**Robot vacuum and mop for own-label sale**

**Who needs it**
- Retailers who sell under their own badges, to households with hard floors, short carpet and pets.
- 60,000 a year.

**Targets**
- Body at most 390 mm across, soft edge-cleaning parts excepted. It passes under furniture 105 mm off the floor.
- At most 3.2 kg empty.
- Vacuums and mops in one pass, with at least 0.65 L of room for dirt, up to 0.65 kg of contents and 80 mL of mop water.
- Suction of at least 1 kPa.
- Rated power 30 W; running time 90 minutes.
- Travels at 0.2 m/s or more and crosses 10 mm door sills.
- Stops at stairs, and notices a 5 N push anywhere on its front half.
- The owner empties it, changes the filter and clears wound hair without tools.

**Must fit**
- Our stocked battery pack: 14.8 V, 2,200 mAh, 75 x 37 x 37 mm, 195 g.
- Our adapter: 24 V, 0.5 A, 5.5 x 2.1 mm plug.
- Our dock: two sprung contacts 80 mm apart, about 60 mm behind the robot's front edge, and a 38 kHz infrared beacon. The remote control also uses 38 kHz.

**Environment and standards**
- Indoors, 5 to 40 °C, with dust, hair and mop water.
- IEC 60335-1 and 60335-2-2.

**Cost and making**
- Factory cost of at most US$45.
- We are a plastics moulder with our own assembly lines; motors and electronic components are bought.
- Our largest machine makes a piece 400 mm across.
- Line staff work with power drivers and small hand presses.

# The design

**What the pack and the dirt decide**

Full of dirt and water, the robot weighs 2.8 + 0.65 + 0.1 = 3.55 kg, or 35 N. The pack holds 14.8 V x 2.2 Ah = 32.6 Wh. At 30 W that is 65 minutes, so 90 minutes can only hold in normal cleaning. I budget 1.25 A for that, 18.5 W, and keep 30 W for full suction on carpet.

I choose a round body 350 mm across. The bin is the largest thing in it, 172 mm wide, and lifts out of a well under a lid. A bin drawn out at the tail would compete with the mop and the blower for that edge. Air and dirt run straight aft: roller, bin, filter, blower, then down through slots in the floor.

Wheels on the middle line would let the robot turn within its own circle. But a full bin then puts 0.65 kg x 42 mm = 27 kg mm behind the axles, and the pack ahead balances only 0.195 x 80.5 = 16. I set the axles 54 mm behind the middle, so the bin's centre lies ahead of them, and carry the nose on a caster. The price is that the nose sweeps a radius of 230 mm in a turn on the spot, so the robot must sometimes back off first.

**Wheels that follow the floor, and a roller that doesn't**

A motor in line with the wheel needs 30.8 mm for its can alone. Between the wheel's inner face and the bay wall there are 121 - 95.6 = 25 mm. So the motor lies across the robot at the pivot of a 58 mm trailing arm, and three spur stages inside the arm give 58.3 to 1. At 4,400 rpm the 68 mm wheel turns at 75 rpm and travels at 0.27 m/s.

The motor's 4.5 mN m become 0.26 N m before gear losses, and I count on 0.2. That is 5.9 N at each tread. Rolling on carpet, taken as 15% of the weight, needs 2.6 N a wheel. The 0.5 N m peak gives 14.7 N for sills. On the last gear it makes 500 / 18.4 = 27 N of tooth load. The pinion is brass, and the plastic gears alternate between acetal and PA6, so no plastic runs on itself. If one wheel carries the whole robot and skids sideways at a friction of 0.8, its steel axle sees 35 N x (8.5 + 0.8 x 34) mm / 14 mm³ = 89 MPa where its hexagon begins.

The arm drops 27 degrees, which is 58 x sin 27° = 26 mm. Its spring pulls 13 N at a lever of 28 mm, so 13 x 28 / 58 = 6.3 N at the tyre. I estimate 7.8 N of sprung weight on each wheel with the bin empty. On carpet the drive's reaction adds 2.1 x 34 / 58 = 1.2 N. Even 7.5 N is less, so the arm should rest on its upper stop and the body keep its height; the wheels' load must be weighed, and the spring softened if the body lifts.

A steady height lets me fix the roller to the chassis. A floating head would follow uneven floors better, but needs a frame, hinges and a flexible duct, and the US$45 rules it out. The roller's axis is 20 mm up; bristles of 20.9 mm radius bend 0.9 mm on a hard floor, and blades of 20.5 mm bend 0.5. Its 48 mm gear motor would run into the wheel bay if it sat in line, so it lies ahead of the tunnel and drives through a 2 to 1 toothed belt. Its 6 W at 2,200 rpm are 26 mN m, or 52 at the roller before losses. On carpet I estimate a need of 40.

Two side brushes turn at 6,000 / 41 = 146 rpm. Their 0.033 N m is 0.44 N at the bristle tips. They reach 41 mm past the rim on the diagonals, but only 3 mm at the flanks. A screw would need a driver whenever hair winds round them, so each hub clips over two barbed legs on its spindle. By estimate 27 N pulls it off.

For sills, the belly rises at 21 degrees to the bumper, and the caster fork's nose is a 23-degree sled. The roller guard and the mop carrier begin as ramps too.

**Water under the tail**

A tank in the bin's place would hold more, but then the robot can't vacuum and mop together. I raise the tail's floor to 17 mm and hang a flat tank below it on four snap hooks. It holds about 0.1 L, and four felt wicks feed the cloth. The carrier isn't sprung; the 4 mm pile, pressed to 3, takes up the unevenness.

**Sensing within the price**

A spinning laser scanner would map rooms, but some 20 mm of turret on a 92 mm lid makes 112 mm, and it costs too much. Five infrared boards look out through the bumper, and four look down for stairs. The bumper slides 4 mm or rocks 1 degree, and trips an optical gate on the side that is hit. One 38 kHz receiver sits in a small turret for the remote, and two in the nose steer to the dock.

**Making and buying**

Even at a minute a shot, 60,000 pieces take 1,000 machine hours, so moulds pay. Chassis, shells, housings, covers and bin are ABS, mostly with 2 to 2.5 mm walls and 0.6 degrees of draft. The chassis is one piece, and so is the top shell; both fit the 400 mm limit. Bosses, bearing halves and sensor wells are moulded in where the tool can draw them. The infrared window and the touch panel are PC, and the caster fork and brush hubs PA6. The tyre is TPE, moulded onto its hub.

Constant sections (roller core, blades, floor lip) are extruded and cut. Foam seals and the inlet flap are die-cut. Axles and the caster stem are cold headed, and the charging pads stamped.

I buy motors, blower, bearing, bushes, belt, filter, latch and switches. The mop cloth is bought with its tapes sewn on, and the display board with its touch key's spring soldered. With every motor stalled the pack gives 2 x 1.1 + 2 x 0.4 + 2 + 1 = 6 A, so the fuse is 6.3 A. A 10 A rocker cuts every drive.

Leads run to sockets round the edges of one main board. Those for blower, switch and jack pass aft over the wheel housings. Slack loops let the top shell be held above the chassis, and the bumper lie just ahead of it, while they are plugged in.

Wheel drives, brush drives and the roller's head are built at side benches with drivers and presses. They drop into the chassis from above, followed by duct, blower, obstacle boards, main board and top shell. The bumper goes on from the front. Battery, roller, guard, brushes and mop go in from below, where they can be serviced.

**Check**

- Size: met. The body is 350 mm wide and 351.4 mm long over the rub strip; the turret's cap is at 94 mm.
- Mass: met by estimate, at 2.8 kg; to be weighed.
- Dirt: met, with about 0.76 L beside and ahead of the filter. The 0.65 kg rests on the chassis. Carried by the handle, it hangs from the cover's latch and hinge pins, whose hold is to be worked out.
- Water: met, at about 0.1 L, though that is a small reserve.
- Suction: the blower is rated at 1.2 kPa; the value at the floor is to be tested. In normal cleaning its 0.55 A of 1 A gives only about 1.2 x 0.55^(2/3) = 0.8 kPa: missed. Holding 1 kPa there would cut the run to 81 minutes, so the buyer must say which counts.
- Power and time: full suction on carpet takes 2 A x 14.8 V = 29.6 W by estimate, too near 30 W to call met. It must be measured, and the blower slowed if it is over. By estimate, 90% of a new pack lasts 95 minutes in normal cleaning; that margin is thin and is to be tested. At a steady 30 W the 90 minutes are missed: 59. The stocked pack holds no more, so the buyer must say if normal cleaning counts.
- Speed: met by the gearing, at 0.27 m/s.
- Sills: to be tested. I expect the wheels to slip on a square edge at half speed on a slick floor, and one wheel to hang for a moment when a sill is met aslant. The controller then backs it off, squares it up and takes the sill at full speed; if it still slips, the tyres need more grip.
- Stairs: to be tested ahead, missed in reverse. No sensor looks behind the wheels. Backing off, the robot could fall on someone below, so two more must look down there. The mop's tank fills the floor behind the wheels, so their place and the tank's new outline are to be worked out; they cost two boards and some of the tank, which must keep 80 mL.
- 5 N push: to be tested. From ahead the two springs reach 4 N, and a square sideways push at the bumper's ends must also overcome friction at its pegs.
- No tools: met for bin, filter, roller and side brushes, though the hold of the brushes' clips is to be tested; missed for the caster's roller, whose pin is pressed in. It must clip into its fork. The shape of a clip that gives way to a hand and still holds at a sill is to be worked out, and its hold tested.
- Pack, adapter and dock: met in rating, and in size but for the pack; charging and homing are to be tested. The bay is 76 x 38.4 mm at its mouth, but its draft leaves the pack's length only 0.2 mm at the top, so it must grow by the pack's tolerance. The pads are 80 mm apart and 62 mm behind the front. The charger's circuit must be checked against its chip's data sheet before boards are ordered.
- Temperature, dust, hair, mop water and standards: to be tested.
- Machine size: met. The largest pieces are 350 mm across.
- Labour: met but for the leads. Welding by ultrasound, sewing and soldering would need more than drivers and presses. So the mop tank's lid and the top lid's hinge arms are glued, as the top ring is, and cloth and display board come with tapes and spring attached. How leads join motors, drop switches, jack, receivers, gates and charging pads isn't drawn; they need push-on ends, or must be bought attached. The tank's tightness and the arms' hold are to be tested.
- Cost: not costed. The fixed head, the infrared sensing and the brushed drive motors serve it, but the whole must be priced against the US$45 before release.

The rear stair sensors, the caster's clip and the larger battery bay aren't in the model below yet. They and the buyer's answers can change moulds, so they hold up its release.

design.py (build123d, millimetres) builds the pieces and their assembly, and ends with product, the parts list, where each made piece names the folder of its shop programs. Its other words: bodies: what moves as one, the first standing still; joins: how the copies of a body hold; joints: a tree, each at 0 in the pose drawn; stops: copies that meet at the end of a range; couples: gears, screws, belts and cables; followers: pushed along until they touch; rolls: how it runs on the floor; springs: their two ends; cables: drawn only; order: each copy with the way it comes from, and how far; show: about six seconds of the product at work; along: threaded on before the wire is fixed; bends: pressed aside as the other moves; limbs: a latch, tab or flap that bends as part of its piece; yearly: how many are made in a year; spec: the ratings, loads, sizes and flows of such a product; drives: what moves each axis; tools: tool points with their payload. Part 1 of 4:

FILE: design.py
"""The nose points to -y; the robot's left is +x."""

import functools
import math

from build123d import *


# ---------------------------------------------------------------- sizes
SIDES = (1, -1)  # left, right
DRAFT = 0.6
WALL, THIN = 2.5, 2.0

# Body
RADIUS, SHOULDER_R, CROWN_R = 175, 174.3, 166
FLOOR_Z, SKIRT_Z, BAND_Z, SEAM_Z, SHOULDER_Z, TOP_Z = 9, 16, 18.5, 23.5, 78, 87.5
INSIDE_Z = FLOOR_Z + WALL
FLANGE_Z = BAND_Z + WALL
RAMP_R, TUB_R, FLANGE_R = 138, 156, 168.4  # the belly rises at 21 degrees to the bumper, and rides up door sills
DISH_RIM = (171, 16.5)
TAIL_Y, TAIL_Z = 94.5, 17  # the floor steps up over the mop's tank
TAIL_TOP_Z = TAIL_Z + WALL
BUMPER_END_Y, SHELL_END_Y, END_SLANT, SHELL_FRONT_Y = -1, 8.5, 24, 5  # the gap between bumper and shell runs inward and forward
SHOULDER_BLEND, TURRET_BLEND, SHELF_SEAM_ANGLE = 1.5, 1.5, 21
RIM_R, SHELF_Z, DECK_Z, DECK_R, CEILING_Z = 155, 85.5, 83, 156, 80.5
DOME_Z, DOME_R, RING_R, LID_R, LID_SEAM_Y, SEAM_GAP = 92, 1700, 148, 113, -57, 0.8
RING_WALL, LID_WALL = 2.4, 2.2
SHELL_POSTS = [(s * x, y) for x, y in ((159.5, 17), (70, 143), (60, -122)) for s in SIDES]
POST_Z, APRON_Y = 72, -14

# Bumper
BUMPER_TRAVEL, BUMPER_INNER_R = 4, 152.5
BUMPER_ROCK, NOSE_PEG_Y = 1, -167  # it rocks so many degrees each way on a peg that slides at the nose
RIM_INNER_R, RIM_FLOOR_Z, BUTTRESS_ANGLES = 163.7, 18, [s * a for s in SIDES for a in (5, 34, 64)]
STRIP_Z, STRIP_HEIGHT, STRIP_END_Y, STRIP_PROUD, STRIP_SUNK = 67.6, 10, -31, 2, 0.5
WINDOW_Z, WINDOW_END_Y, WINDOW_WALL = (33.5, 61), (-57, -34), 2
TURRET_Y, TURRET_D, TURRET_BORE, LENS_TOP_Z, CAP_WALL = -163, 21, 16, 92.6, 1.4
RIM_SCREW_R, RIM_SCREW_ANGLES, RIM_BOSS_Z = 170.2, (-78, -50, -17, 17, 50, 78), 32.5
GUIDE_PEG, GUIDE_D = (162.7, -14), 4.4
ROCK_SLIDE = GUIDE_PEG[0] * math.radians(BUMPER_ROCK) + 0.05  # a hit on one side drives the nose so far back, and the far end stays on its stop
BUMP_SPRING_X, BUMP_SPRING_Y, BUMP_Z, BUMP_SPRING_D = 48, (-161, -137), 69, 7.4
GATE_R, GATE_ANGLE, GATE_Z, GATE_EAR, GATE_TRIP = 143, 45, 76, 12, 1.6  # a vane goes so far inward to its beam
DOCK_EYE, DOCK_EYE_X, DOCK_EYE_Y, DOCK_EYE_Z = (5, 6.9), 3.2, -164, 56.9

# Lid and display
HINGE_X, HINGE_Y, HINGE_Z, HINGE_WIDTH, LID_SWING, LID_PUSH = 57, -72, 84.6, 18, 95, 0.5
HINGE_SEAT_Z, SPOKE, HINGE_PIN, NECK_R, LUG_R = 87.2, 4.4, 24, (16.5, 20.9), 24
LATCH_Y, LATCH_THROW, STRIKE_Z, STRIKE_SIZE = 100, 10, 85.5, (10, 8, 0.8)
DISPLAY_SIZE, DISPLAY_Y, DISPLAY_Z = (92, 45), -85.5, 74
DISPLAY_SCREWS = [(s * 41, -81) for s in SIDES]
CLOCK_Y, KEY_Y = -100, -70
DAY_LAMPS = [(9 * k, -86) for k in range(-3, 4)]
ICON_LAMPS = [(s * x, y) for x, y in ((29, -72), (39, -70), (31, -98), (41, -92)) for s in SIDES]

# Switch recess
BEZEL_ANGLE, BEZEL_WIDTH, BEZEL_TOP_Z, BEZEL_BACK_R, ROCKER_Z, JACK_Z = -138.5, 28, 62, 166, 34, 51

# Wheel modules; along the arm, lengths run from the pivot, and depths outward from the gear case's rim
WHEEL_X, WHEEL_Y, WHEEL_D, WHEEL_WIDTH, HUB_D, TREADS = 130, 54, 68, 18, 59, 24
AXLE_Z = WHEEL_D / 2
WHEEL_STAGES = ((0.5, 10, 54), (0.6, 14, 46), (0.8, 14, 46))  # module, pinion, wheel: 58.3 to 1
SHIFT = 0.35  # of the pinions, and the opposite of the wheels
PIN_1, PIN_2, ARM = (sum(m * (a + b) / 2 for m, a, b in WHEEL_STAGES[:k]) for k in (1, 2, 3))
PIVOT_Y, ARM_SWING = WHEEL_Y - ARM, 27
CASE_X, CASE_DEPTH, CASE_RADII, COVER_WALL = 100.5, 18.8, (16, 22), 2.3
CASE_SCREWS = ((30, 21), (12, -19.3), (77.5, 13.5))
GEAR_DEPTHS, BUSH_DEPTHS, PINION_DEPTH = (7.8, 1.3, 1.8), (0.7, 15.8), 11.3
SLEEVE_D, STUB_D, HORN, FINGER = 28.4, 10, (-6.5, 27.5), (24, 3)
AXLE_D, AXLE_FLATS, AXLE_DEPTHS, AXLE_TIP_D = 6, 5.1, (-2.1, 21, 34.5, 37.7), 5  # inner end, hexagon from and to, tip
BAY_X, BAY_Y, PORCH_Y, PORCH_Z, BAY_ROOF_Z = (95.6, 141), (-29.5, 92), -21.5, AXLE_Z + FINGER[1] / 2, 70
BAY_SCREWS = ((112, -35.5), (89.6, 84), (147, 45))
DROP_SWITCH, DROP_SWITCH_EAR, DROP_STROKE = (130, -26.6), 11, 1
SPRING_X, SPRING_ANCHOR_Y, SPRING_D = CASE_X + 1.25, 80, 6
MOTOR_D, MOTOR_SCREW_PITCH, MOTOR_SHAFT, KNURL_D = 24.4, 17, 2, 2.06  # face and knurled shaft of the 310 and 370 motors
MOTOR_BOSS, MOTOR_PILOT = 6.4, 6.45  # their boss, and the bore that centres it

# Side brushes
BRUSH_X, BRUSH_Y, BRUSH_REACH, BRUSH_TURNED = 103, -96, 75, (10, 14)  # turned: teeth, left and right
BRUSH_ARM_Z, BRUSH_ARM_R, TUFT_ROOT, BRUSH_SQUARE_Z = 7.1, 24, (4, 1.4), (8.4, 13)
BRUSH_STAGE = (0.5, 10, 64)  # twice: 41 to 1
BRUSH_PITCH = BRUSH_STAGE[0] * (BRUSH_STAGE[1] + BRUSH_STAGE[2]) / 2
BRUSH_CASE_ANGLE, BRUSH_CASE_Z, BRUSH_GEAR_Z, BRUSH_JOURNAL, BRUSH_SQUARE = 70, (21.5, 33), 24, 7.2, 5
BRUSH_SHELF_Z, BRUSH_LEG = 7, (0.9, 2.35, 2.75, 3)  # the spindle's legs clip under the hub's shelf: inside, outside and barb from the middle, and width
BRUSH_COVER_SCREWS = [(6, s * 21) for s in SIDES]
BRUSH_CASE_SCREWS = [(26, s * 21.5) for s in SIDES]

# Roller
ROLLER_Y, ROLLER_Z, ROLLER_HALF, TUNNEL_R, TUNNEL_X = -33, 20, 65, 22.5, (-72, 70)
BRISTLE_R, BLADE_R, DRIVE_FLATS = 20.9, 20.5, 7.1  # free: the bristles bend 0.9 on the floor, the blades 0.5
BELT_PITCH, PULLEY_TEETH, BELT_X, BELT_WIDTH, BELT_SET = 2, (15, 30), 78.5, 6, 0.6  # GT2 belt, 128 long; the motor slides so far each way to tension it
ROLLER_MOTOR_Y, ROLLER_MOTOR_Z, GEARMOTOR_LENGTH = -73.2, 29, 48
TUNNEL_SCREWS, CUP_Z = ((-78, -51), (-78, -15), (76, -14), (66.5, -93)), 19
GUARD_X, GUARD_Y, GUARD_RAMP = (-86.3, 90), (-58.5, 0), 5
TONGUE_YS, TONGUE_WIDTH, CLIP_X, CLIP_Y, CLIP_TOP_Z, CLIP_LEG, CLIP_BARB = (-51.5, -14.5), 8, (-90.7, -85), (-52, -33), 27, 1.35, 3
GUARD_Z, LIP_Y, LIP_Z, BLOCK_SIZE, BLOCK_X = 6.5, -9.3, 8, 12, (-76, -67.3)
INLET, INLET_Z, INLET_FACE_Y, FLAP_ROOT = (70, 14), 34, -5.3, 9

# Bin
BIN_CORNERS, BIN_CORNER_R, BIN_RIM_Z = ((80, 3), (80, 62), (59, 80.5)), 6, 77.5
BIN_FRONT_Y, BIN_REAR_Y = BIN_CORNERS[0][1] - BIN_CORNER_R, BIN_CORNERS[2][1] + BIN_CORNER_R
HANDLE_Y, HANDLE_Z, HANDLE_RADII, HANDLE_THICK = 22, 83, (36, 44), 4.4
FILTER_SIZE, FILTER_DEPTH, HEPA_THICK, FRAME_WALL = (108, 64), 15.5, 12, 1.5
FILTER_KEY, RAIL_HEIGHT = 2.5, 30
HEPA_SIZE = tuple(side - 2 * FRAME_WALL - 0.18 for side in FILTER_SIZE)
SEAL_THICK, SEAL_GAP = 1.5, 1.05  # foam seals of cover, filter and duct: free, and as fitted
BIN_COVER_Z, BIN_CATCH_X, BIN_CATCH_Z, WELL_GAP = BIN_RIM_Z + SEAL_GAP, 14, 62, 3
THUMB_HALF, THUMB_Z, THUMB_SWING = 21, 55, 4.5
KNUCKLE_X, KNUCKLE_Y, KNUCKLE_Z, KNUCKLE_R, COVER_SWING = (38, 45, 50.3), BIN_REAR_Y + 3.6, BIN_COVER_Z + THIN / 2, 2.35, 185
OUTLET, OUTLET_Z, OUTLET_FACE_Y, GASKET_THICK, GASKET_WEB = (44, 15), 34.5, 88.8, 4, 4.5

# Blower
BLOWER_Y, BLOWER_Z, BLOWER_R, BLOWER_HEIGHT, BLOWER_EYE, DUCT_HALF, DUCT_TOP_Z = 126, 49, 32, 17, 30, 28, 47
BLOWER_EARS = [(39 * math.cos(math.radians(a)), 39 * math.sin(math.radians(a))) for a in (135, 205, 335)]
GROMMET_Z, SPACER_LENGTH, NOZZLE_X, NOZZLE_Y, NOZZLE = 52, 6.2, 42, 20, (19, 14)
DUCT_SCREWS, DUCT_LIFT = [(s * 32, 123) for s in SIDES], TAIL_TOP_Z - INSIDE_Z
VENTS = [s * x for s in SIDES for x in (4, 11, 18, 39, 46, 53)]

# Caster, battery, pads and boards
CASTER_Y, CASTER_TRAIL, CASTER_D, CASTER_CUP_R, CASTER_ROOF_Z, CASTER_BOSS_Z, STEM_D, FORK_Z = -129, 12, 21, 24, 33, 47, 5, (24.5, 32)
STEM_GROOVE_Z = CASTER_BOSS_Z + 0.3
CASTER_BUSH_D, FORK_HALF, FORK_WAIST_Z, SLED = 7, 11, 16, ((-20.5, 13), (2, 3.4))  # the fork's nose is a sled of 23 degrees
BATTERY_X, BATTERY_Y, BATTERY_SIZE, BATTERY_BAY, BATTERY_ROOF_Z = -24, -80.5, (75, 37, 37), (76, 38.4), 49.4
DOOR_SCREWS = ((-81.1, -80.5), (19.5, -93))
PLUG_POCKET, POCKET_ROOF_Z, PLUG_SPOT, PLUG_SIZE = (-77, -60, BATTERY_Y - 11, BATTERY_Y + 11), 40, (-70, BATTERY_Y - 6), (10, 7)
PAD_X, PAD_Y, PAD_SIZE, PAD_THICK, PAD_LEG, PAD_TIP = 40, -114, (18, 16), 0.4, 4, 3
BOARD_THICK, BOARD_CORNER, MAIN_SIZE, MAIN_Y, MAIN_Z = 1.6, 1.5, (150, 85), -69.5, 56
MAIN_SCREWS = [(s * x, y) for x, y in ((69, -106), (60, ROLLER_Y)) for s in SIDES]
EYE_R, EYE_ANGLES, EYE_Z, EYE_BOARD, EYE_HOLE = 152, (0, 30, -30, 65, -65), 44, (-13, 13, -14, 8.5), 9.5
EYE_X, EYE_SLIT, HOOD_WALL = 4.5, 2.2, 1.2
CLIFFS = ((148.5, -33, 270), (-148.5, -33, 270), (40, -141, 16), (-40, -141, 164))  # x, y, angle
CLIFF_HOLE, CLIFF_WELL, CLIFF_LENS, CLIFF_LENS_Z, CLIFF_Z = -12.5, 3.3, (15, 7.4, 1.5), 15, 22.5

# Mop
MOP_R, MOP_FRONT_Y, MOP_CORNER, CLOTH_THICK, CLOTH_PILE = 174, 95, 14, 3, 4  # the cloth as pressed on the floor, and free
TANK_Z, TANK_WALL, TANK_LID, MOP_RAMP = 15, 2.2, 1.6, 11
FILLER, FILLER_D, WICKS, WICK_D = (0, 135), 12, [(s * x, y) for x, y in ((28, 137), (84, 135)) for s in SIDES], 6
MOP_HOOKS, MOP_CATCH_Z = ((75, 105), (52, 138)), 28.5
TAPES, TAPE_SIZE = ((-76, 118), (0, 118), (76, 118), (0, 156)), (70, 20, 0.5)

# Thread-forming screws: pilot hole and clearance hole by diameter
PILOT, CLEAR = {2.2: 1.8, 2.6: 2.1, 2.9: 2.35}, {2.2: 2.5, 2.6: 2.9, 2.9: 3.3}

CUT, KEEP = Mode.SUBTRACT, Mode.INTERSECT
TO_REAR = Location(Plane((0, 0, 0), x_dir=(-1, 0, 0), z_dir=(0, 1, 0)))  # local z along +y, local y up
TO_LEFT = Location(Plane.YZ)  # local z along +x, local y up
UPSIDE_DOWN = Rot(180, 0, 0)


# ---------------------------------------------------------------- sketches and drafted features
def polar(r, angle):
    return r * math.cos(math.radians(angle)), r * math.sin(math.radians(angle))


def lean(height):
    """How far a drafted wall leans over that height."""
    return height * math.tan(math.radians(DRAFT))


def wall_r(z):
    """The outside radius of shell and bumper."""
    return RADIUS + (SHOULDER_R - RADIUS) * (z - SEAM_Z) / (SHOULDER_Z - SEAM_Z)


def dome_z(r):
    return DOME_Z - DOME_R + math.sqrt(DOME_R**2 - r**2)


def belly_z(x, y):
    """The height of the chassis's underside."""
    r, z = DISH_RIM if y > SHELL_FRONT_Y else (TUB_R, SKIRT_Z)
    return TAIL_Z if y > TAIL_Y else FLOOR_Z + max(math.hypot(x, y) - RAMP_R, 0) * (z - FLOOR_Z) / (r - RAMP_R)


def around(r, angle, z=0):
    """A place at that angle from the nose, with its -y pointing outward."""
    return Rot(0, 0, angle) * Pos(0, -r, z)


def outline(*corners):
    """A corner's third number is its radius."""
    with BuildSketch() as sketch:
        Polygon(*[corner[:2] for corner in corners], align=None)
        for x, y, radius in (corner for corner in corners if len(corner) > 2):
            fillet(sketch.vertices().sort_by_distance((x, y))[0], radius)
    face = sketch.face()
    return face if face.normal_at().Z > 0 else -face


def hull(*circles):
    """The outline round circles (x, y, r), given anticlockwise."""
    pairs = list(zip(circles, circles[1:] + circles[:1]))
    normals = [math.degrees(math.atan2(b[1] - a[1], b[0] - a[0]) - math.acos((a[2] - b[2]) / math.dist(a[:2], b[:2]))) for a, b in pairs]
    on = lambda c, angle: Vector(c[0], c[1]) + Vector(polar(c[2], angle))
    edges = []
    for k, (a, b) in enumerate(pairs):
        middle = normals[k - 1] + (normals[k] - normals[k - 1]) % 360 / 2
        edges += [Edge.make_three_point_arc(on(a, normals[k - 1]), on(a, middle), on(a, normals[k])), Edge.make_line(on(a, normals[k]), on(b, normals[k]))]
    return Face(Wire(edges))


def rectangle(x0, x1, y0, y1, r=0):
    (x0, x1), (y0, y1) = sorted((x0, x1)), sorted((y0, y1))
    if r:
        return hull((x1 - r, y0 + r, r), (x1 - r, y1 - r, r), (x0 + r, y1 - r, r), (x0 + r, y0 + r, r))
    return outline((x0, y0), (x1, y0), (x1, y1), (x0, y1))


def centred(size, x=0, y=0, grow=0):
    return x - size[0] / 2 - grow, x + size[0] / 2 + grow, y - size[1] / 2 - grow, y + size[1] / 2 + grow


def hexagon(flats):
    return outline(*[polar(flats / math.sqrt(3), 60 * k) for k in range(6)])


def prism(face, z0, z1, draft=DRAFT):
    """The outline at z0, narrowing toward z1."""
    rise = (0, 0, abs(z1 - z0))
    solid = Solid.extrude_taper(face, rise, draft) if draft else Solid.extrude(face, rise)
    return Pos(0, 0, z0) * (solid if z1 > z0 else solid.mirror(Plane.XY))


def block(x0, x1, y0, y1, z0, z1, r=0, draft=DRAFT):
    return prism(rectangle(x0, x1, y0, y1, r), z0, z1, draft)


def box(x0, x1, y0, y1, z0, z1, r=0):
    return block(x0, x1, y0, y1, z0, z1, r, 0)


def peg(x, y, z0, z1, d):
    """A boss or a cored hole, d across at z0 and narrowing toward z1."""
    height = abs(z1 - z0)
    return Solid.make_cone(d / 2, d / 2 - lean(height), height, Plane((x, y, z0), z_dir=(0, 0, z1 - z0)))


def rod(x, y, z0, z1, d):
    return Solid.make_cylinder(d / 2, abs(z1 - z0), Plane((x, y, min(z0, z1))))


def pilot(x, y, z0, z1, screw):
    """A cored hole for a thread-forming screw, with its lead-in at z0."""
    way, d = math.copysign(1, z1 - z0), PILOT[screw]
    corners = (0, z0), (d / 2 + 0.4, z0), (d / 2, z0 + way * 0.5), (d / 2 - lean(abs(z1 - z0)), z1), (0, z1)
    return Pos(x, y) * turned(*corners)


def turned(*corners):
    """A section (r, z) revolved about z; its seam lies toward the tail."""
    return Solid.revolve(Rot(0, 0, 90) * Plane.XZ.location * outline(*corners), 360, Axis.Z)


def dome(drop=0):
    """All that lies under the top's dome, lowered by drop."""
    reach = RING_R + 5
    with BuildSketch(Plane.YZ) as section:
        with BuildLine():
            ThreePointArc(*[(r, dome_z(r) - drop) for r in (0, reach / 2, reach)])
            Polyline((reach, dome_z(reach) - drop), (reach, POST_Z), (0, POST_Z), (0, DOME_Z - drop))
        make_face()
    return Solid.revolve(section.sketch.face(), 360, Axis.Z)


def across(face, x0, x1):
    """A side view (y, z) drawn from x0 to x1."""
    return TO_LEFT * prism(face, x0, x1, 0)


def along(face, y0, y1):
    """A front view (x, z) drawn from y0 to y1."""
    return Rot(90, 0, 0) * prism(face, -y1, -y0, 0)


def arch(y, z, r, z0):
    """A side view: a half circle on legs that spread down to z0."""
    spread = math.radians(1)
    dy, dz = r * math.cos(spread), r * math.sin(spread)
    foot = dy + (z + dz - z0) * math.tan(spread)
    with BuildSketch() as sketch:
        with BuildLine():
            ThreePointArc((y + dy, z + dz), (y, z + r), (y - dy, z + dz))
            Polyline((y - dy, z + dz), (y - foot, z0), (y + foot, z0), (y + dy, z + dz))
        make_face()
    return sketch.face()


def teeth(module, count, shift, backlash=0.08):
    """An involute gear of 20 degrees. A pinion (shift above 0) has a tooth on the x axis, a wheel a gap."""
    pressure, pitch = math.radians(20), module * count / 2
    base, tip, root = pitch * math.cos(pressure), pitch + module * (0.95 + shift), pitch - module * (1.25 - shift)
    involute = lambda a: math.tan(a) - a
    half = lambda r: math.degrees((math.pi / 2 + 2 * shift * math.tan(pressure) - backlash / module) / count + involute(pressure) - involute(math.acos(min(base / r, 1))))
    radii, step, edges = (root, (max(root, base) + tip) / 2, tip), 360 / count, []
    for k in range(count):
        angle = step * (k + (shift < 0) / 2)
        up, down = [polar(r, angle - half(r)) for r in radii], [polar(r, angle + half(r)) for r in radii[::-1]]
        edges += [Edge.make_three_point_arc(*up), Edge.make_line(up[2], down[0]),
                  Edge.make_three_point_arc(*down), Edge.make_line(down[2], polar(root, angle + step - half(root)))]
    return Face(Wire(edges))


def cut(*solids):
    add(list(solids), mode=CUT)


def other_hand(piece):
    with BuildPart() as part:
        add(piece)
        mirror(about=Plane.YZ, mode=Mode.REPLACE)
    return part.part


def sided(side, solid):
    return solid if side > 0 else solid.mirror(Plane.YZ)


# ---------------------------------------------------------------- places
def arm_place(side, along=0, up=0, depth=0):
    return Location(Plane((side * (CASE_X + depth), PIVOT_Y + along, AXLE_Z + up), x_dir=(0, side, 0), z_dir=(side, 0, 0)))


def brush_place(side):
    return Pos(side * BRUSH_X, BRUSH_Y) * Rot(0, 0, 90 - side * (90 - BRUSH_CASE_ANGLE))


def cliff_places():
    return [Pos(x, y) * Rot(0, 0, angle) for x, y, angle in CLIFFS]


def eye_places(end):
    """The obstacle boards' screws (end 1), pegs (-1) or middles (0)."""
    return [around(EYE_R, a) * Pos(end * math.copysign(EYE_HOLE, a), 0) for a in EYE_ANGLES]


def gate_place(side):
    """Its beam stands on the z axis."""
    return around(GATE_R, side * GATE_ANGLE)


def spots(places):
    return [(p.position.X, p.position.Y) for p in places]


def both(points):
    return [(s * x, y) for s in SIDES for x, y in points]


RIM_SCREWS = spots(around(RIM_SCREW_R, a) for a in RIM_SCREW_ANGLES)
GATE_SCREWS = spots(gate_place(s) * Pos(0, GATE_EAR) for s in SIDES)
BLOWER_SCREWS = [(x, BLOWER_Y + y) for x, y in BLOWER_EARS]
BEZEL_PLACE = around(BEZEL_BACK_R, BEZEL_ANGLE) * Rot(90, 0, 0)  # local z outward, local y up
ROLLER_PLACE = Pos(0, ROLLER_Y, ROLLER_Z) * TO_LEFT
ROLLER_TURNED = ROLLER_PLACE * Rot(0, 0, 45)
ROLLER_MOTOR_PLACE = Pos(0, ROLLER_MOTOR_Y, ROLLER_MOTOR_Z) * TO_LEFT


# ---------------------------------------------------------------- chassis
def bay_outline(grow=0, front=BAY_Y[0]):
    """The left wheel's bay, seen from above."""
    (x0, x1), y1, small, large = BAY_X, BAY_Y[1], 1.5, 8
    return hull((x1 - small, front + small, small + grow), (x1 - large, y1 - large, large + grow),
                (x0 + small, y1 - small, small + grow), (x0 + small, front + small, small + grow))


def door_outline(grow=0):
    (x0, _), (x1, _) = DOOR_SCREWS
    return rectangle(*centred((x1 - x0 + 9, BATTERY_BAY[1] + 3.4), (x0 + x1) / 2, BATTERY_Y, grow), 3 + grow)


@functools.cache
def chassis_outside():
    """A dish under the shell, and a ramped tub with a flange inside the bumper."""
    with BuildPart() as part:
        add(turned((0, FLOOR_Z), (RAMP_R, FLOOR_Z), DISH_RIM, (RADIUS - 0.2, BAND_Z), (RADIUS, SEAM_Z), (0, SEAM_Z)))
        add(block(-200, 200, SHELL_FRONT_Y, 200, SEAM_Z, 0), mode=KEEP)
        nose = turned((0, FLOOR_Z), (RAMP_R, FLOOR_Z), (TUB_R - 0.05, SKIRT_Z), (TUB_R, BAND_Z), (FLANGE_R, BAND_Z), (FLANGE_R, FLANGE_Z), (0, FLANGE_Z))
        add(nose.intersect(block(-200, 200, -200, SHELL_FRONT_Y + 1.5, FLANGE_Z, 0)).solids())
        add([place * block(*centred(CLIFF_LENS, grow=1.9), BAND_Z + 0.5, CLIFF_LENS_Z - 2.5, 1.5) for place in cliff_places()[:2]])
    return part.part


def chassis_stands():
    """Hollow stands: x, y, top and screw."""
    return [*[(x, y, MAIN_Z, 2.6) for x, y in MAIN_SCREWS[:2]], *[(x, y, GROMMET_Z, 2.6) for x, y in BLOWER_SCREWS],
            *[(x, y, EYE_Z, 2.2) for x, y in spots(eye_places(1)[1:])]]


def guide_notches():
    """The flange guides the bumper's nose peg in a slot; the springs draw its two end pegs against the front of wide notches, where they are free to go back and aside."""
    (x, y), r, slot = GUIDE_PEG, GUIDE_D / 2, GUIDE_D / 2 + 0.2
    notch = box(x - r - ROCK_SLIDE - 0.2, RADIUS, y - r, y + r + 2 * ROCK_SLIDE + 0.4, BAND_Z, FLANGE_Z, 0.5)
    return [*[sided(s, notch) for s in SIDES], prism(hull((0, -RADIUS, slot), (0, NOSE_PEG_Y + BUMPER_TRAVEL + 0.1, slot)), BAND_Z, FLANGE_Z, 0)]


def thumb_pocket(grow=0):
    """Beside the guard's clip."""
    return CLIP_X[0] - 12 - grow, CLIP_X[0] + 0.5 - 1.2 * grow, CLIP_Y[0] + CLIP_BARB + 0.5 - grow, CLIP_Y[1] - CLIP_BARB - 0.5 + grow


def chassis_hollows():
    """What is cored from below."""
    door_z = FLOOR_Z + THIN
    return [block(*centred(BATTERY_BAY, BATTERY_X, BATTERY_Y), FLOOR_Z, BATTERY_ROOF_Z, 2), block(*PLUG_POCKET, FLOOR_Z, POCKET_ROOF_Z, 1),
            prism(door_outline(0.2), FLOOR_Z, door_z, 0),
            peg(0, CASTER_Y, FLOOR_Z, CASTER_ROOF_Z, 2 * CASTER_CUP_R + 0.4),
            *[peg(x, y, FLOOR_Z, POST_Z - WALL, 7.8) for x, y in SHELL_POSTS],
            *[peg(x, y, FLOOR_Z, top - 9, 4.2) for x, y, top, _ in chassis_stands()],
            block(-200, 200, TAIL_Y, 200, FLOOR_Z, TAIL_Z), block(THIN - DUCT_HALF, DUCT_HALF - THIN, OUTLET_FACE_Y + 2.8, TAIL_Y + 2, FLOOR_Z, TAIL_Z),
            block(*thumb_pocket(), FLOOR_Z, 18),
            *[pilot(x, y, door_z, 18.5, 2.2) for x, y in DOOR_SCREWS],
            *[place * block(*centred(CLIFF_LENS, grow=0.15), FLOOR_Z, CLIFF_LENS_Z, 1) for place in cliff_places()]]


def make_chassis():
    root = INSIDE_Z - 1
    within = turned((0, root), (RAMP_R + 0.5, root), (171.5, 18), (171.5, 99), (0, 99)).intersect(box(-200, 200, SHELL_FRONT_Y + 1, 200, 0, 99)).solid()
    within = within.fuse(turned((0, root), (RAMP_R, root), (TUB_R - 1, 17.2), (TUB_R - 1, FLANGE_Z - 1), (162, FLANGE_Z - 1), (162, 99), (0, 99)))
    case_screws = [brush_place(s) * Pos(x, y) for s in SIDES for x, y in BRUSH_CASE_SCREWS]
    nose_screw = spots(eye_places(1))[0]
    bosses = [*[(x, y, FLANGE_Z, 2.6) for x, y in both(BAY_SCREWS)], *[(x, y, CUP_Z, 2.6) for x, y in TUNNEL_SCREWS], *[(x, y, CUP_Z + DUCT_LIFT, 2.6) for x, y in DUCT_SCREWS],
              *[(x, y, BRUSH_CASE_Z[1] - THIN, 2.6) for x, y in spots(case_screws)],
              *[(x, y, CLIFF_Z, 2.2) for x, y in spots(p * Pos(CLIFF_HOLE, 0) for p in cliff_places())]]
    with BuildPart() as part:
        add(chassis_outside())
        add(turned((171, SEAM_Z), (172.3, SEAM_Z), (172.2, SEAM_Z + 2), (171, SEAM_Z + 2)).intersect(box(-200, 200, SHELL_END_Y + 3, 200, 0, 99)).solids())  # lip inside the shell
        dish = turned((0, INSIDE_Z), (RAMP_R - 0.4, INSIDE_Z), (170.9, 19.2), (171.05, SEAM_Z + 3), (0, SEAM_Z + 3))
        tub = turned((0, INSIDE_Z), (RAMP_R - 0.5, INSIDE_Z), (TUB_R - 2.4, 17.8), (TUB_R - 2.2, 30), (0, 30))
        cut(dish.intersect(block(-200, 200, SHELL_FRONT_Y + WALL, 200, 30, 0)).solid(), tub.intersect(box(-200, 200, -200, SHELL_FRONT_Y + 4, 0, 30)).solid())
        cut(BEZEL_PLACE * box(-BEZEL_WIDTH / 2, BEZEL_WIDTH / 2, SEAM_Z, 30, 0, 15))

        # Wheel bays: a kerb for the housing, with the lower halves of the pivot's bearings
        kerb = prism(bay_outline(THIN + 0.1), root, FLANGE_Z).fuse(
            block(BAY_X[0] - THIN + 0.05, BAY_X[0] - 0.1, PIVOT_Y - STUB_D / 2 + 0.2, PIVOT_Y + STUB_D / 2 - 0.2, FLANGE_Z, AXLE_Z - 2.5),
            block(BAY_X[1] + 0.05, BAY_X[1] + THIN - 0.05, PIVOT_Y - 13, PIVOT_Y + 13, FLANGE_Z, AXLE_Z - 8))
        kerb = kerb.cut(prism(bay_outline(), FLANGE_Z, root - 1), arm_place(1) * rod(0, 0, -10, 0, STUB_D + 0.3), arm_place(1) * rod(0, 0, 30, 50, SLEEVE_D + 0.3))
        raised = [sided(s, kerb) for s in SIDES]

        # Posts for the shell, stands for boards and blower, screw bosses
        raised += [peg(x, y, root, POST_Z, 11.4) for x, y in SHELL_POSTS]
        raised += [peg(x, y, root, top, 7.6) for x, y, top, _ in chassis_stands()]
        raised += [peg(x, y, root, EYE_Z, 4.4).fuse(rod(x, y, EYE_Z, EYE_Z + 3.5, 2.2)) for x, y in spots(eye_places(-1))]
        raised += [peg(x, y, root, top, 5.7) for x, y, top, _ in bosses]
        raised += [peg(x, y, root, 20, 5.4) for x, y in DOOR_SCREWS] + [peg(*nose_screw, root, EYE_Z, 5.7)] + [peg(s * BRUSH_X, BRUSH_Y, root, BRUSH_SQUARE_Z[1] + 4, 15) for s in SIDES]

        # Battery box with the pocket for its plug, caster socket with its gussets, cliff sensor towers
        raised += [block(*centred(BATTERY_BAY, BATTERY_X, BATTERY_Y, THIN), root, BATTERY_ROOF_Z + THIN, 4), prism(door_outline(1.7), root, FLOOR_Z + 2 * THIN, 0)]
        raised += [block(*[edge + s * THIN for edge, s in zip(PLUG_POCKET, (-1, 1, -1, 1))], root, POCKET_ROOF_Z + THIN, 3)]
        raised += [peg(0, CASTER_Y, root, CASTER_ROOF_Z + THIN, 2 * (CASTER_CUP_R + THIN) + 0.4), peg(0, CASTER_Y, CASTER_ROOF_Z, CASTER_BOSS_Z - 0.2, 11.5)]
        gusset = outline((4.5, CASTER_ROOF_Z + 1), (CASTER_CUP_R - 4, CASTER_ROOF_Z + 1), (4.5, CASTER_BOSS_Z - 2))
        gusset = across(gusset, -1, 1).intersect(block(-0.85, 0.85, 0, 30, CASTER_ROOF_Z, CASTER_BOSS_Z)).solid()
        raised += [Pos(0, CASTER_Y) * Rot(0, 0, 90 * k) * gusset for k in range(4)]
        raised += [place * block(*centred(CLIFF_LENS, grow=1.6), root, CLIFF_Z, 1.5) for place in cliff_places()]
        raised += [place * block(CLIFF_HOLE, -CLIFF_LENS[0] / 2, -2.2, 2.2, root, CLIFF_Z) for place in cliff_places()]
        raised += [block(s * (BAY_X[1] + 1), s * (BAY_X[1] + 4), BAY_Y[0] - 1, CLIFFS[0][1] + 8.5, root, FLANGE_Z) for s in SIDES]

        # The raised floor of the tail, a hood over the thumb's pocket, and collars for the mop's hooks
        raised += [block(-200, 200, TAIL_Y - 2.2, 200, root, TAIL_TOP_Z), block(-DUCT_HALF - 0.2, DUCT_HALF + 0.2, OUTLET_FACE_Y + 0.5, TAIL_Y, root, TAIL_TOP_Z), block(*thumb_pocket(THIN), root, 20)]
        raised += [block(s * (x - 4.6), s * (x + THIN), y - 6.2, y + 6.2, root, MOP_CATCH_Z) for s in SIDES for x, y in MOP_HOOKS]

        # The nose wall, a keeper beyond the roller's pulley, stops beside the bin's foot, and grooved posts for the switch bezel
        keeper_x = BELT_X + BELT_WIDTH + 1.9
        raised.append(block(keeper_x, keeper_x + THIN, ROLLER_Y - 9, ROLLER_Y + 9, root, ROLLER_Z + 4))
        raised.append(turned((158.1, FLANGE_Z - 1), (160.4, FLANGE_Z - 1), (160.15, EYE_Z - 4), (158.35, EYE_Z - 4)).intersect(block(-80, 80, -200, 0, root, EYE_Z)).solid())
        for s in SIDES:
            raised.append(box(s * 85.6, s * 87.2, 15, 50, root, INSIDE_Z + 2.5))
            post = block(s * 14.2, s * 20.2, -4.2, 2.2, root, 50).cut(block(s * 12, s * 17.9, -2.35, 0.35, 50, SEAM_Z))
            raised.append(around(BEZEL_BACK_R, BEZEL_ANGLE) * post.cut(block(s * 12, s * 17.5, -1.9, -0.1, SEAM_Z, root)))
        add([solid for feature in raised for solid in feature.intersect(within).solids()])
        add([Rot(0, 0, a) * block(-1.1, 1.1, -FLANGE_R + 0.01, -159.5, FLANGE_Z - 1, 29) for a in BUTTRESS_ANGLES])  # the bumper's wall ends a bump on these

        # Openings, all cored from above
        holes = [sided(s, prism(bay_outline(front=PIVOT_Y - 5), FLANGE_Z, 0)) for s in SIDES]
        holes += [box(*TUNNEL_X, ROLLER_Y - TUNNEL_R, ROLLER_Y + TUNNEL_R, FLOOR_Z, INSIDE_Z), box(0, keeper_x, ROLLER_Y - 12.5, ROLLER_Y + 12.5, FLOOR_Z, INSIDE_Z),
                  box(-83, 0, ROLLER_Y - 6.5, ROLLER_Y + 6.5, FLOOR_Z, INSIDE_Z)]
        holes += [box(CLIP_X[0] - 0.2, CLIP_X[1] + 0.4, CLIP_Y[0] - 0.3, CLIP_Y[1] + 0.3, FLOOR_Z, INSIDE_Z)]
        holes += [box(*centred((5.4, TONGUE_WIDTH), GUARD_X[1] - 2.8, y, 0.3), FLOOR_Z, INSIDE_Z) for y in TONGUE_YS]
        holes += [peg(s * BRUSH_X, BRUSH_Y, BRUSH_SQUARE_Z[1] + 4, FLOOR_Z, 11.25) for s in SIDES]
        holes += [rod(0, CASTER_Y, CASTER_ROOF_Z, CASTER_BOSS_Z, CASTER_BUSH_D - 0.05)]
        holes += [rod(x, y, POST_Z - WALL, POST_Z, CLEAR[2.9]) for x, y in SHELL_POSTS]
        holes += [pilot(x, y, top, top - 9, screw) for x, y, top, screw in chassis_stands()]
        holes += [pilot(x, y, top, max(top - 17, belly_z(x, y) + 2.3), screw) for x, y, top, screw in bosses] + [pilot(*nose_screw, EYE_Z, EYE_Z - 8, 2.2)]
        holes += [place * block(*centred((5.2, 5.4), s * CLIFF_WELL), CLIFF_Z, CLIFF_LENS_Z, 1) for place in cliff_places() for s in SIDES]
        holes += [block(x - 1.6, x + 1.6, math.sqrt(156**2 - x**2), math.sqrt(168**2 - x**2), 20, FLOOR_Z, 1.2) for x in VENTS]
        holes += [box(*centred((1.4, PAD_LEG + 0.4), s * PAD_X + k * (PAD_SIZE[0] / 2 - 0.1), PAD_Y), FLOOR_Z, INSIDE_Z) for s in SIDES for k in SIDES]
        holes += [block(s * (x - 2.7), s * x, y - 4.35, y + 4.35, MOP_CATCH_Z, TAIL_Z) for s in SIDES for x, y in MOP_HOOKS]
        holes += [rod(x, y + abs(x) * math.radians(BUMPER_ROCK), BAND_Z, FLANGE_Z, 8 + 2 * BUMPER_TRAVEL) for x, y in RIM_SCREWS] + guide_notches()
        holes += [box(*centred(PLUG_SIZE, *PLUG_SPOT, 0.15), POCKET_ROOF_Z, POCKET_ROOF_Z + THIN)]
        cut(*holes)
        cut(*chassis_hollows())
    return part.part


def make_battery_door():
    with BuildPart() as part:
        extrude(door_outline(), THIN)
        for x, y in DOOR_SCREWS:
            cut(rod(x, y, 0, THIN, CLEAR[2.2]), rod(x, y, 0, 0.8, 4.8))
    return part.part


def make_battery_foam():
    with BuildPart() as part:
        extrude(rectangle(*centred((56, 20)), 3), 2)
    return part.part


def make_charging_pad(folded=True):
    """Its legs pass through the floor, and their tips are folded over it."""
    half, thick = PAD_SIZE[0] / 2, PAD_THICK
    tip_z = thick + WALL
    with BuildPart() as part:
        extrude(rectangle(*centred((2 * (half - 2 * thick), PAD_SIZE[1])), 1), thick)
        with BuildSketch(Plane.XZ):
            with BuildLine() as path:
                x = half - thick / 2
                start, corner = (half - 2 * thick, thick / 2), (x, thick / 2)
                rest = [(x, tip_z + thick / 2), (x - PAD_TIP, tip_z + thick / 2)] if folded else [(x, tip_z + thick / 2 + PAD_TIP - 0.26)]
                FilletPolyline((start[0] - 1, start[1]), corner, *rest, radius=1.5 * thick)
            trace(path.edges(), thick)
            mirror(about=Plane.YZ)
        extrude(amount=PAD_LEG / 2, both=True)
    return part.part


# ---------------------------------------------------------------- top shell, ring, panel and lid
def bin_outline(grow=0):
    corners = [*BIN_CORNERS, *[(-x, y) for x, y in BIN_CORNERS[::-1]]]
    return hull(*[(x, y, BIN_CORNER_R + grow) for x, y in corners])


def half_plan(end_y, far_y):
    """Seen from above: all on one side of the slanted ends, which meet the outside at end_y."""
    end = [(x, end_y + (x - RADIUS) * math.tan(math.radians(END_SLANT))) for x in (140, 185)] + [(185, far_y)]
    corners = end + [(-x, y) for x, y in end[::-1]]
    return outline(*(corners if far_y > 0 else corners[::-1]))


def shell_half(inset=0):
    """What lies behind the bumper."""
    return prism(half_plan(SHELL_END_Y + inset, 200), SEAM_Z, 95)


def apron_span():
    return block(-200, 200, APRON_Y, 20, SEAM_Z, 95).cut(shell_half(WALL))


def well_pockets(grow=0):
    """Room for the bin's thumb latch and for its two hinges."""
    top = DECK_Z - bool(grow)
    return [block(-THUMB_HALF - 2 - grow, THUMB_HALF + 2 + grow, BIN_FRONT_Y - 9 - grow, BIN_FRONT_Y, top, 48),
            *[block(s * (KNUCKLE_X[0] - 1.5 - grow), s * (KNUCKLE_X[2] + 1.5 + grow), BIN_REAR_Y, KNUCKLE_Y + KNUCKLE_R + 1 + grow, top, BIN_RIM_Z - 3.5 - grow) for s in SIDES]]


def well_room():
    return prism(bin_outline(WELL_GAP), DECK_Z, INSIDE_Z + 0.3).fuse(*well_pockets())

def make_top_shell():
    recess_r, front_shelf_z = RING_R + 0.2, 84.3
    with BuildPart() as part:
        add(turned((0, DECK_Z), (recess_r, DECK_Z), (recess_r + 0.1, SHELF_Z), (RIM_R - 0.2, SHELF_Z), (RIM_R, TOP_Z), (CROWN_R, TOP_Z),
                   (SHOULDER_R, SHOULDER_Z, SHOULDER_BLEND), (RADIUS, SEAM_Z), (RADIUS - WALL, SEAM_Z), (SHOULDER_R - WALL, 77), (164.9, TOP_Z - WALL), (157.3, TOP_Z - WALL), (156.5, DECK_Z),
                   (150, DECK_Z), (146.5, CEILING_Z), (0, CEILING_Z)))
        end_wall = outline((149, 82.3), (159.5, 82.3), (165.2, 76), (165.9, SEAM_Z - 1), (173, SEAM_Z - 1), (172.3, 77.3), (165.1, 85.8), (156, 85.8), (156, 84), (149, 84))
        end_wall = along(end_wall, APRON_Y, 20).intersect(apron_span()).solid()
        add([sided(s, end_wall) for s in SIDES])
        add(shell_half(), mode=KEEP)
        deck = turned((0, DECK_Z), (recess_r, DECK_Z), (recess_r + 0.1, front_shelf_z), (DECK_R, front_shelf_z), (DECK_R, 82.3), (DECK_R - 0.1, 74),
                      (DECK_R - 1.9, 74), (DECK_R - 2, 82.3), (149, 82.3), (146.5, CEILING_Z), (0, CEILING_Z))
        add(deck.intersect(block(-200, 200, -200, SHELL_FRONT_Y + 2.2, TOP_Z, 0)).solids())
        cut(*[around(DECK_R, s * SHELF_SEAM_ANGLE) * box(-0.6, 0.6, -1, 9, front_shelf_z - 0.8, TOP_Z) for s in SIDES])
        # Aprons close the gaps at the bumper's ends
        apron = turned((167.4, SEAM_Z), (166.8, 76.5), (160.4, 84), (DECK_R - 1, 84), (DECK_R - 1, 82.3), (159.2, 82.3), (164.8, 75.7), (165.4, SEAM_Z))
        add(apron.intersect(apron_span()).solids())
        cut(around(RADIUS - 2, BEZEL_ANGLE) * block(-BEZEL_WIDTH / 2 - 0.4, BEZEL_WIDTH / 2 + 0.4, -5, 5, SEAM_Z, BEZEL_TOP_Z))

        # The bin's well, notched for the roller's mouth and the blower's duct
        add([prism(bin_outline(WELL_GAP + WALL), DECK_Z - 1, INSIDE_Z + 0.3), *well_pockets(THIN)])
        cut(well_room(), block(-41, 41, -15, 5, INSIDE_Z, 48), block(-DUCT_HALF - 0.6, DUCT_HALF + 0.6, 80, 100, INSIDE_Z, DUCT_TOP_Z + 1))

        # Bosses, spring seats and the latch's collar under the deck; the hinge pins' saddles on it
        root = CEILING_Z + 1
        ceiling = lambda x, y: TOP_Z - WALL if math.hypot(x, y) > DECK_R else CEILING_Z
        add([peg(x, y, ceiling(x, y) + 0.4, POST_Z, 6.4) for x, y in SHELL_POSTS])
        add([peg(x, y, root, DISPLAY_Z + BOARD_THICK, 5) for x, y in DISPLAY_SCREWS])
        add([peg(x, y, root, GATE_Z, 5) for x, y in GATE_SCREWS] + [gate_place(s) * block(-0.75, 0.75, -1.5, 7.5, DECK_Z - 0.4, GATE_Z) for s in SIDES])
        add([gate_place(s) * block(*centred((1.5, 4), k * 3.85, 2), DECK_Z - 0.4, GATE_Z - 1) for s in SIDES for k in SIDES])  # cheeks keep the gates square
        add([box(s * 20, s * 30, LID_SEAM_Y - 1.8, LID_SEAM_Y - 0.6, DECK_Z - 0.4, DECK_Z + 1.5) for s in SIDES])  # they keep the touch panel off the lid
        for s in SIDES:
            x, y, half = s * BUMP_SPRING_X, BUMP_SPRING_Y[1], BUMP_SPRING_D / 2 + 0.3
            seat = block(x - half - 1.7, x + half + 1.7, y - 3.2, y + 1.9, DECK_Z - 0.4, BUMP_Z - half).cut(block(x - half, x + half, y - 8, y + 0.05, BUMP_Z - half, CEILING_Z))
            add([seat, block(x - half - 0.5, x + half + 0.5, y - 3, y - 1.5, DECK_Z - 0.4, BUMP_Z + half)])
            saddle = block(*centred((HINGE_PIN + 3, 6), s * HINGE_X, HINGE_Y), DECK_Z - 1, HINGE_Z + 1.2)
            add(saddle.cut(box(*centred((HINGE_PIN + 0.4, 2.2), s * HINGE_X, HINGE_Y), HINGE_Z - 1, TOP_Z)))
            add([block(*centred((1.8, 42), s * HINGE_X + k * (HINGE_WIDTH / 2 + 1.2), HINGE_Y + 13), root, CEILING_Z - 4) for k in SIDES])
        add(block(*centred((10, 7), 0, LATCH_Y, 1.8), root, DECK_Z - 6))
        holes = [pilot(x, y, POST_Z, ceiling(x, y) + 0.2, 2.9) for x, y in SHELL_POSTS]
        holes += [pilot(x, y, DISPLAY_Z + BOARD_THICK, 81.8, 2.2) for x, y in DISPLAY_SCREWS] + [pilot(x, y, GATE_Z, 81.8, 2.2) for x, y in GATE_SCREWS]
        holes += [block(s * HINGE_X - HINGE_WIDTH / 2 - 0.3, s * HINGE_X + HINGE_WIDTH / 2 + 0.3, HINGE_Y - 12.7, HINGE_Y + NECK_R[1] + 0.4, TOP_Z, CEILING_Z - 0.01) for s in SIDES]
        holes += [block(*centred((10, 7), 0, LATCH_Y, 0.15), DECK_Z, DECK_Z - 6)]

        # The deck is the display's light mask
        holes += [box(*centred((46, 13), 0, CLOCK_Y), CEILING_Z, DECK_Z, 1), box(*centred((15, 12), 0, KEY_Y), CEILING_Z, DECK_Z, 2)]
        holes += [rod(x, y, CEILING_Z, DECK_Z, 5.5) for x, y in DAY_LAMPS] + [rod(x, y, CEILING_Z, DECK_Z, 7.5) for x, y in ICON_LAMPS]
        cut(*holes)
    return part.part


def nose_key(grow=0):
    """The small point of the ring that keys the panel."""
    return outline((-4.5 - grow, -LID_R - 1.2), (4.5 + grow, -LID_R - 1.2), (0.4 + grow, -LID_R + 2.8 + grow), (-0.4 - grow, -LID_R + 2.8 + grow))


def make_top_ring():
    inner, skirt, foot = LID_R + 0.3, LID_R + 2.1, RING_R - 6
    with BuildPart() as part:
        with BuildSketch(Plane.YZ):
            with BuildLine():
                top = ThreePointArc(*[(r, dome_z(r)) for r in (inner, foot, RING_R - 0.1)])
                under = ThreePointArc(*[(r, dome_z(r) - RING_WALL) for r in (skirt, skirt + 10, foot)])
                Polyline(top @ 1, (RING_R, DECK_Z), (foot + 0.1, DECK_Z), under @ 1)
                Polyline(top @ 0, (inner - 0.1, DECK_Z), (skirt - 0.1, DECK_Z), under @ 0)
            make_face()
        revolve(axis=Axis.Z)
        add(prism(nose_key(), DECK_Z, dome_z(LID_R + 1.3)))
    return part.part


def make_touch_panel():
    chord = LID_SEAM_Y - SEAM_GAP / 2
    with BuildPart() as part:
        add(rod(0, 0, DECK_Z, DOME_Z, 2 * LID_R - 0.5))
        add(box(-LID_R, LID_R, -LID_R, chord, DECK_Z, DOME_Z), mode=KEEP)
        add(dome(), mode=KEEP)
        cut(dome(THIN), prism(nose_key(0.3), DECK_Z, DOME_Z, 0))
        # A skirt and a rib stand on the deck; pads keep the hinge pins down
        skirt = turned((107.6, DECK_Z), (108.9, DECK_Z), (109, DOME_Z), (107.5, DOME_Z)).intersect(block(-LID_R, LID_R, -LID_R, chord - 1.5, DOME_Z, DECK_Z)).solid()
        under = [skirt, block(-44, 44, chord - 3, chord - 1.5, DOME_Z, DECK_Z)]
        for s in SIDES:
            under += [box(*centred((1.6, 5), s * HINGE_X + k * (HINGE_PIN / 2 - 1), HINGE_Y), HINGE_Z + 1.2, DOME_Z) for k in SIDES]
        add([solid.intersect(dome(THIN / 2)).solid() for solid in under])
    return part.part


def make_lid():
    chord = LID_SEAM_Y + SEAM_GAP / 2
    with BuildPart() as part:
        add(rod(0, 0, DECK_Z, DOME_Z + 1, 2 * LID_R - 0.6))
        add(box(-LID_R, LID_R, chord, LID_R, DECK_Z, DOME_Z + 1), mode=KEEP)
        add(dome(), mode=KEEP)
        cut(dome(LID_WALL))
        # The front edge is relieved from below, and swings 0.5 clear of the touch panel
        land, arc = dome_z(chord) - 0.5, Axis((0, 0, DOME_Z - DOME_R), (0, 1, 0))
        relief = outline((chord - 1, land), (chord, land), (chord + 1.2, land - LID_WALL), (chord - 1, land - LID_WALL))
        cut(Solid.revolve((TO_LEFT * relief).rotate(arc, -5), 10, arc))
        # Sockets for the hinge arms, a pad for the latch's strike plate, and feet that end the push
        foot_y = LATCH_Y + 4
        under = [block(*centred(STRIKE_SIZE, 0, LATCH_Y, 1), DOME_Z, STRIKE_Z + STRIKE_SIZE[2], 1)]
        for s in SIDES:
            socket = block(*centred((HINGE_WIDTH + 3, 19), s * HINGE_X, HINGE_Y + 27), DOME_Z, HINGE_SEAT_Z - 2.5)
            under += [socket.cut(box(*centred((HINGE_WIDTH + 0.2, 30), s * HINGE_X, HINGE_Y + 20.1), DECK_Z, HINGE_SEAT_Z))]
            under += [peg(s * 20, foot_y - 1.5, DOME_Z, DECK_Z + (foot_y - HINGE_Y) * math.radians(LID_PUSH), 3)]
        add([solid.intersect(dome(LID_WALL / 2)).solid() for solid in under])
    return part.part


def make_hinge_arm():
    """A gooseneck about the pin: it reaches under the panel's edge, and its lug meets the deck's underside when the lid is open.."""
    (inner, outer), seat, under = NECK_R, HINGE_SEAT_Z - HINGE_Z, CEILING_Z - HINGE_Z
    lug = outline((inner - 2, -1), (inner + 2, under - 5.5), (LUG_R - 0.4, under - 2.4), (LUG_R, under), (outer - 0.1, under), (outer - 0.1, -1))
    with BuildPart() as part:
        with BuildSketch() as side:
            Circle(outer)
            Circle(inner, mode=CUT)
            add(outline((0, 0), polar(40, -LID_SWING), (40, -40), (40, seat), (0, seat)), mode=KEEP)
            add([Rot(0, 0, -LID_SWING) * face for face in (hull((0, 0, SPOKE / 2), (outer - SPOKE / 2 - 0.1, 0, SPOKE / 2)), lug)])
            add(rectangle(inner + 1, 35, seat - 4, seat))
        add([prism(side.face(), 0, s * HINGE_WIDTH / 2) for s in SIDES])
        cut(*[peg(0, 0, s * HINGE_WIDTH / 2, 0, 2.08) for s in SIDES])
    return part.part


def make_switch_bezel():
    """The recess for rocker and jack; z points outward, y is the height."""
    half, low, high = BEZEL_WIDTH / 2 - 0.1, SEAM_Z, BEZEL_TOP_Z - 0.1
    with BuildPart() as part:
        add(block(-half, half, low, high, 0, 12))
        add(BEZEL_PLACE.inverse() * turned((0, 0), (wall_r(0), 0), (SHOULDER_R, SHOULDER_Z), (0, SHOULDER_Z)), mode=KEEP)
        add(box(-half - 3.6, half + 3.6, low, high - 8, 0, THIN))
        cut(block(-half + 1.8, half - 1.8, low + 1.8, high - 1.8, 12, THIN, 1))
        cut(box(*centred((19.2, 12.9), 0, ROCKER_Z), 0, THIN), rod(0, JACK_Z, 0, THIN, 8.2))  # 19 x 13 rocker, M8 jack
    return part.part


# ---------------------------------------------------------------- bumper
def bumper_room():
    return [(0, SEAM_Z), (RADIUS - WALL, SEAM_Z), (172.4, 30), (171.6, 32), (171.25, 62), (171.9, 63.5), (SHOULDER_R - WALL, 77), (165.5, 84.3), (BUMPER_INNER_R, 85), (0, 85)]


def above_bosses():
    """The section inside the bumper over its screw bosses, whose tops slope inward."""
    return [(0, RIM_BOSS_Z - 1), (162, RIM_BOSS_Z - 1), (174, RIM_BOSS_Z + 0.5), (174, 90), (0, 90)]


def band(z0, z1, sunk, proud, flare=0):
    """A ring that follows the wall."""
    return turned((wall_r(z0) - sunk, z0), (wall_r(z0) + proud, z0 - flare), (wall_r(z1) + proud, z1 + flare), (wall_r(z1) - sunk, z1))


def window_side(grow=0):
    """The window's swept ends, seen from the side."""
    (low, high), (y0, y1) = WINDOW_Z, WINDOW_END_Y
    with BuildSketch() as sketch:
        with BuildLine():
            Spline((y0 + grow, low - grow), (y0 + 13.5 + grow, low + 7), (y1 + grow, high), tangents=((1, 0.08), (0.33, 1)))
            Polyline((y1 + grow, high), (y1 + grow + 0.3, high + 1), (-200, high + 1), (-200, low - 3), (y0 - 20, low - 2), (y0 + grow, low - grow))
        make_face()
    return across(sketch.face(), -200, 200)


def strip_side(grow=0):
    r = STRIP_HEIGHT / 2 + grow
    return across(hull((STRIP_END_Y - STRIP_HEIGHT / 2, STRIP_Z, r), (-300, STRIP_Z, r + 6)), -200, 200)


def make_bumper():
    with BuildPart() as part:
        add(turned((BUMPER_INNER_R, TOP_Z), (CROWN_R, TOP_Z), (SHOULDER_R, SHOULDER_Z, SHOULDER_BLEND), (RADIUS, SEAM_Z), (BUMPER_INNER_R, SEAM_Z)))
        add(peg(0, TURRET_Y, SHOULDER_Z - 2, TOP_Z, TURRET_D))
        fillet(part.edges().filter_by(GeomType.BSPLINE), TURRET_BLEND)
        cut(turned(*bumper_room()))
        add(prism(half_plan(BUMPER_END_Y, -200), SEAM_Z, 95), mode=KEEP)
        cut(peg(0, TURRET_Y, TOP_Z, SHOULDER_Z - 1, TURRET_BORE))
        # Beds for the window and the rub strip
        cut(band(WINDOW_Z[0] - 0.1, WINDOW_Z[1] + 0.1, WINDOW_WALL, 1, 0.4).intersect(window_side(0.15)).solid())
        cut(band(STRIP_Z - STRIP_HEIGHT / 2 - 0.05, STRIP_Z + STRIP_HEIGHT / 2 + 0.05, STRIP_SUNK, 1, 0.3).intersect(strip_side(0.15)).solid())
        # Openings for the obstacle sensors, and for the two dock receivers, which stand between shelves on either side of a screen
        low, high = EYE_Z - 4, EYE_Z + 12
        floor, roof = (DOCK_EYE_Z + k * (DOCK_EYE[1] / 2 + 0.05) for k in (-1, 1))
        cut(*[TO_REAR * box(s, s * 14, floor, roof, -180, -160) for s in SIDES])
        add([TO_REAR * block(-7, 7, z, z + 1.4, -172, DOCK_EYE_Y + 4) for z in (floor - 1.4, roof)])
        add([TO_REAR * block(-half, half, floor - 0.5, roof + 0.5, y0, y1) for half, y0, y1 in ((1, -172, DOCK_EYE_Y), (0.7, DOCK_EYE_Y, DOCK_EYE_Y + 4))])
        cut(TO_REAR * block(-16, 16, low, floor - 1.5, -180, -160, 2), *[TO_REAR * block(s * 70, s * 102, low, high, -170, -130, 2) for s in SIDES],
            *[TO_REAR * block(s * 147, s * 180, low, high, -105, -56, 2) for s in SIDES])
        # Screw bosses webbed to the wall, tongues for the springs, ribs that end a bump on the deck, and vanes for the optical gates
        boss = peg(0, 0, RIM_BOSS_Z + 1, SEAM_Z, 5.3).fuse(block(-2, 2, -3.2, 0, RIM_BOSS_Z + 1, SEAM_Z))
        add([(around(RIM_SCREW_R, a) * boss).cut(turned(*above_bosses())) for a in RIM_SCREW_ANGLES])
        cut(*[pilot(x, y, SEAM_Z, RIM_BOSS_Z - 1.5, 2.2) for x, y in RIM_SCREWS])
        wall_y = lambda x, r=172.8: -math.sqrt(r**2 - x**2)
        vane_x = polar(GATE_R + GATE_TRIP, 90 - GATE_ANGLE)[0]
        vane = TO_REAR * block(*centred((12, 2.4), -vane_x, BUMP_Z), wall_y(vane_x - 8), -90)
        vane = vane.intersect(gate_place(1) * box(-60, 60, -60, -GATE_TRIP, 0, TOP_Z)).solid().intersect(rod(0, 0, 0, TOP_Z, 2 * 172.8)).solid()
        for s in SIDES:
            add([TO_REAR * block(*centred((2, 9), s * BUMP_SPRING_X, BUMP_Z), wall_y(BUMP_SPRING_X), BUMP_SPRING_Y[0]),
                 TO_REAR * block(*centred((1.8, 6), s * BUMP_SPRING_X, BUMP_Z), BUMP_SPRING_Y[0], BUMP_SPRING_Y[0] + 6), sided(s, vane),
                 *[TO_REAR * block(s * x, s * (x + 1.8), 72.5, 77, wall_y(x + 0.9), wall_y(x, DECK_R + BUMPER_TRAVEL + 0.15)) for x in (20, 85)]])
    return part.part


def rim_room():
    return turned((0, RIM_FLOOR_Z), (RADIUS - THIN - 0.1, RIM_FLOOR_Z), (RADIUS - THIN, SEAM_Z), (0, SEAM_Z))


def make_bumper_rim():
    """It is screwed under the bumper, hooks under the chassis's flange, and its three pegs run in the flange's notches, greased."""
    with BuildPart() as part:
        add(turned((150, SKIRT_Z), (RADIUS - 0.2, SKIRT_Z, 1), (RADIUS, SEAM_Z), (150, SEAM_Z)))
        cut(rim_room(), rod(0, 0, SKIRT_Z, SEAM_Z, 2 * RIM_INNER_R))
        add(prism(half_plan(BUMPER_END_Y, -200), SEAM_Z, 0), mode=KEEP)
        add([peg(x, y, SKIRT_Z + 1, SEAM_Z, 7.6) for x, y in RIM_SCREWS])
        add([rod(x, y, z0, z1, d) for x, y in [*both([GUIDE_PEG]), (0, NOSE_PEG_Y)] for z0, z1, d in ((SKIRT_Z, RIM_FLOOR_Z, GUIDE_D + 1), (RIM_FLOOR_Z, FLANGE_Z, GUIDE_D))])
        cut(*[peg(x, y, SKIRT_Z, SEAM_Z - 2, 4.9) for x, y in RIM_SCREWS], *[rod(x, y, SEAM_Z - 2, SEAM_Z, CLEAR[2.2]) for x, y in RIM_SCREWS])
    return part.part


def make_window():
    with BuildPart() as part:
        add(band(*WINDOW_Z, WINDOW_WALL, 0))
        add(window_side(), mode=KEEP)
    return part.part
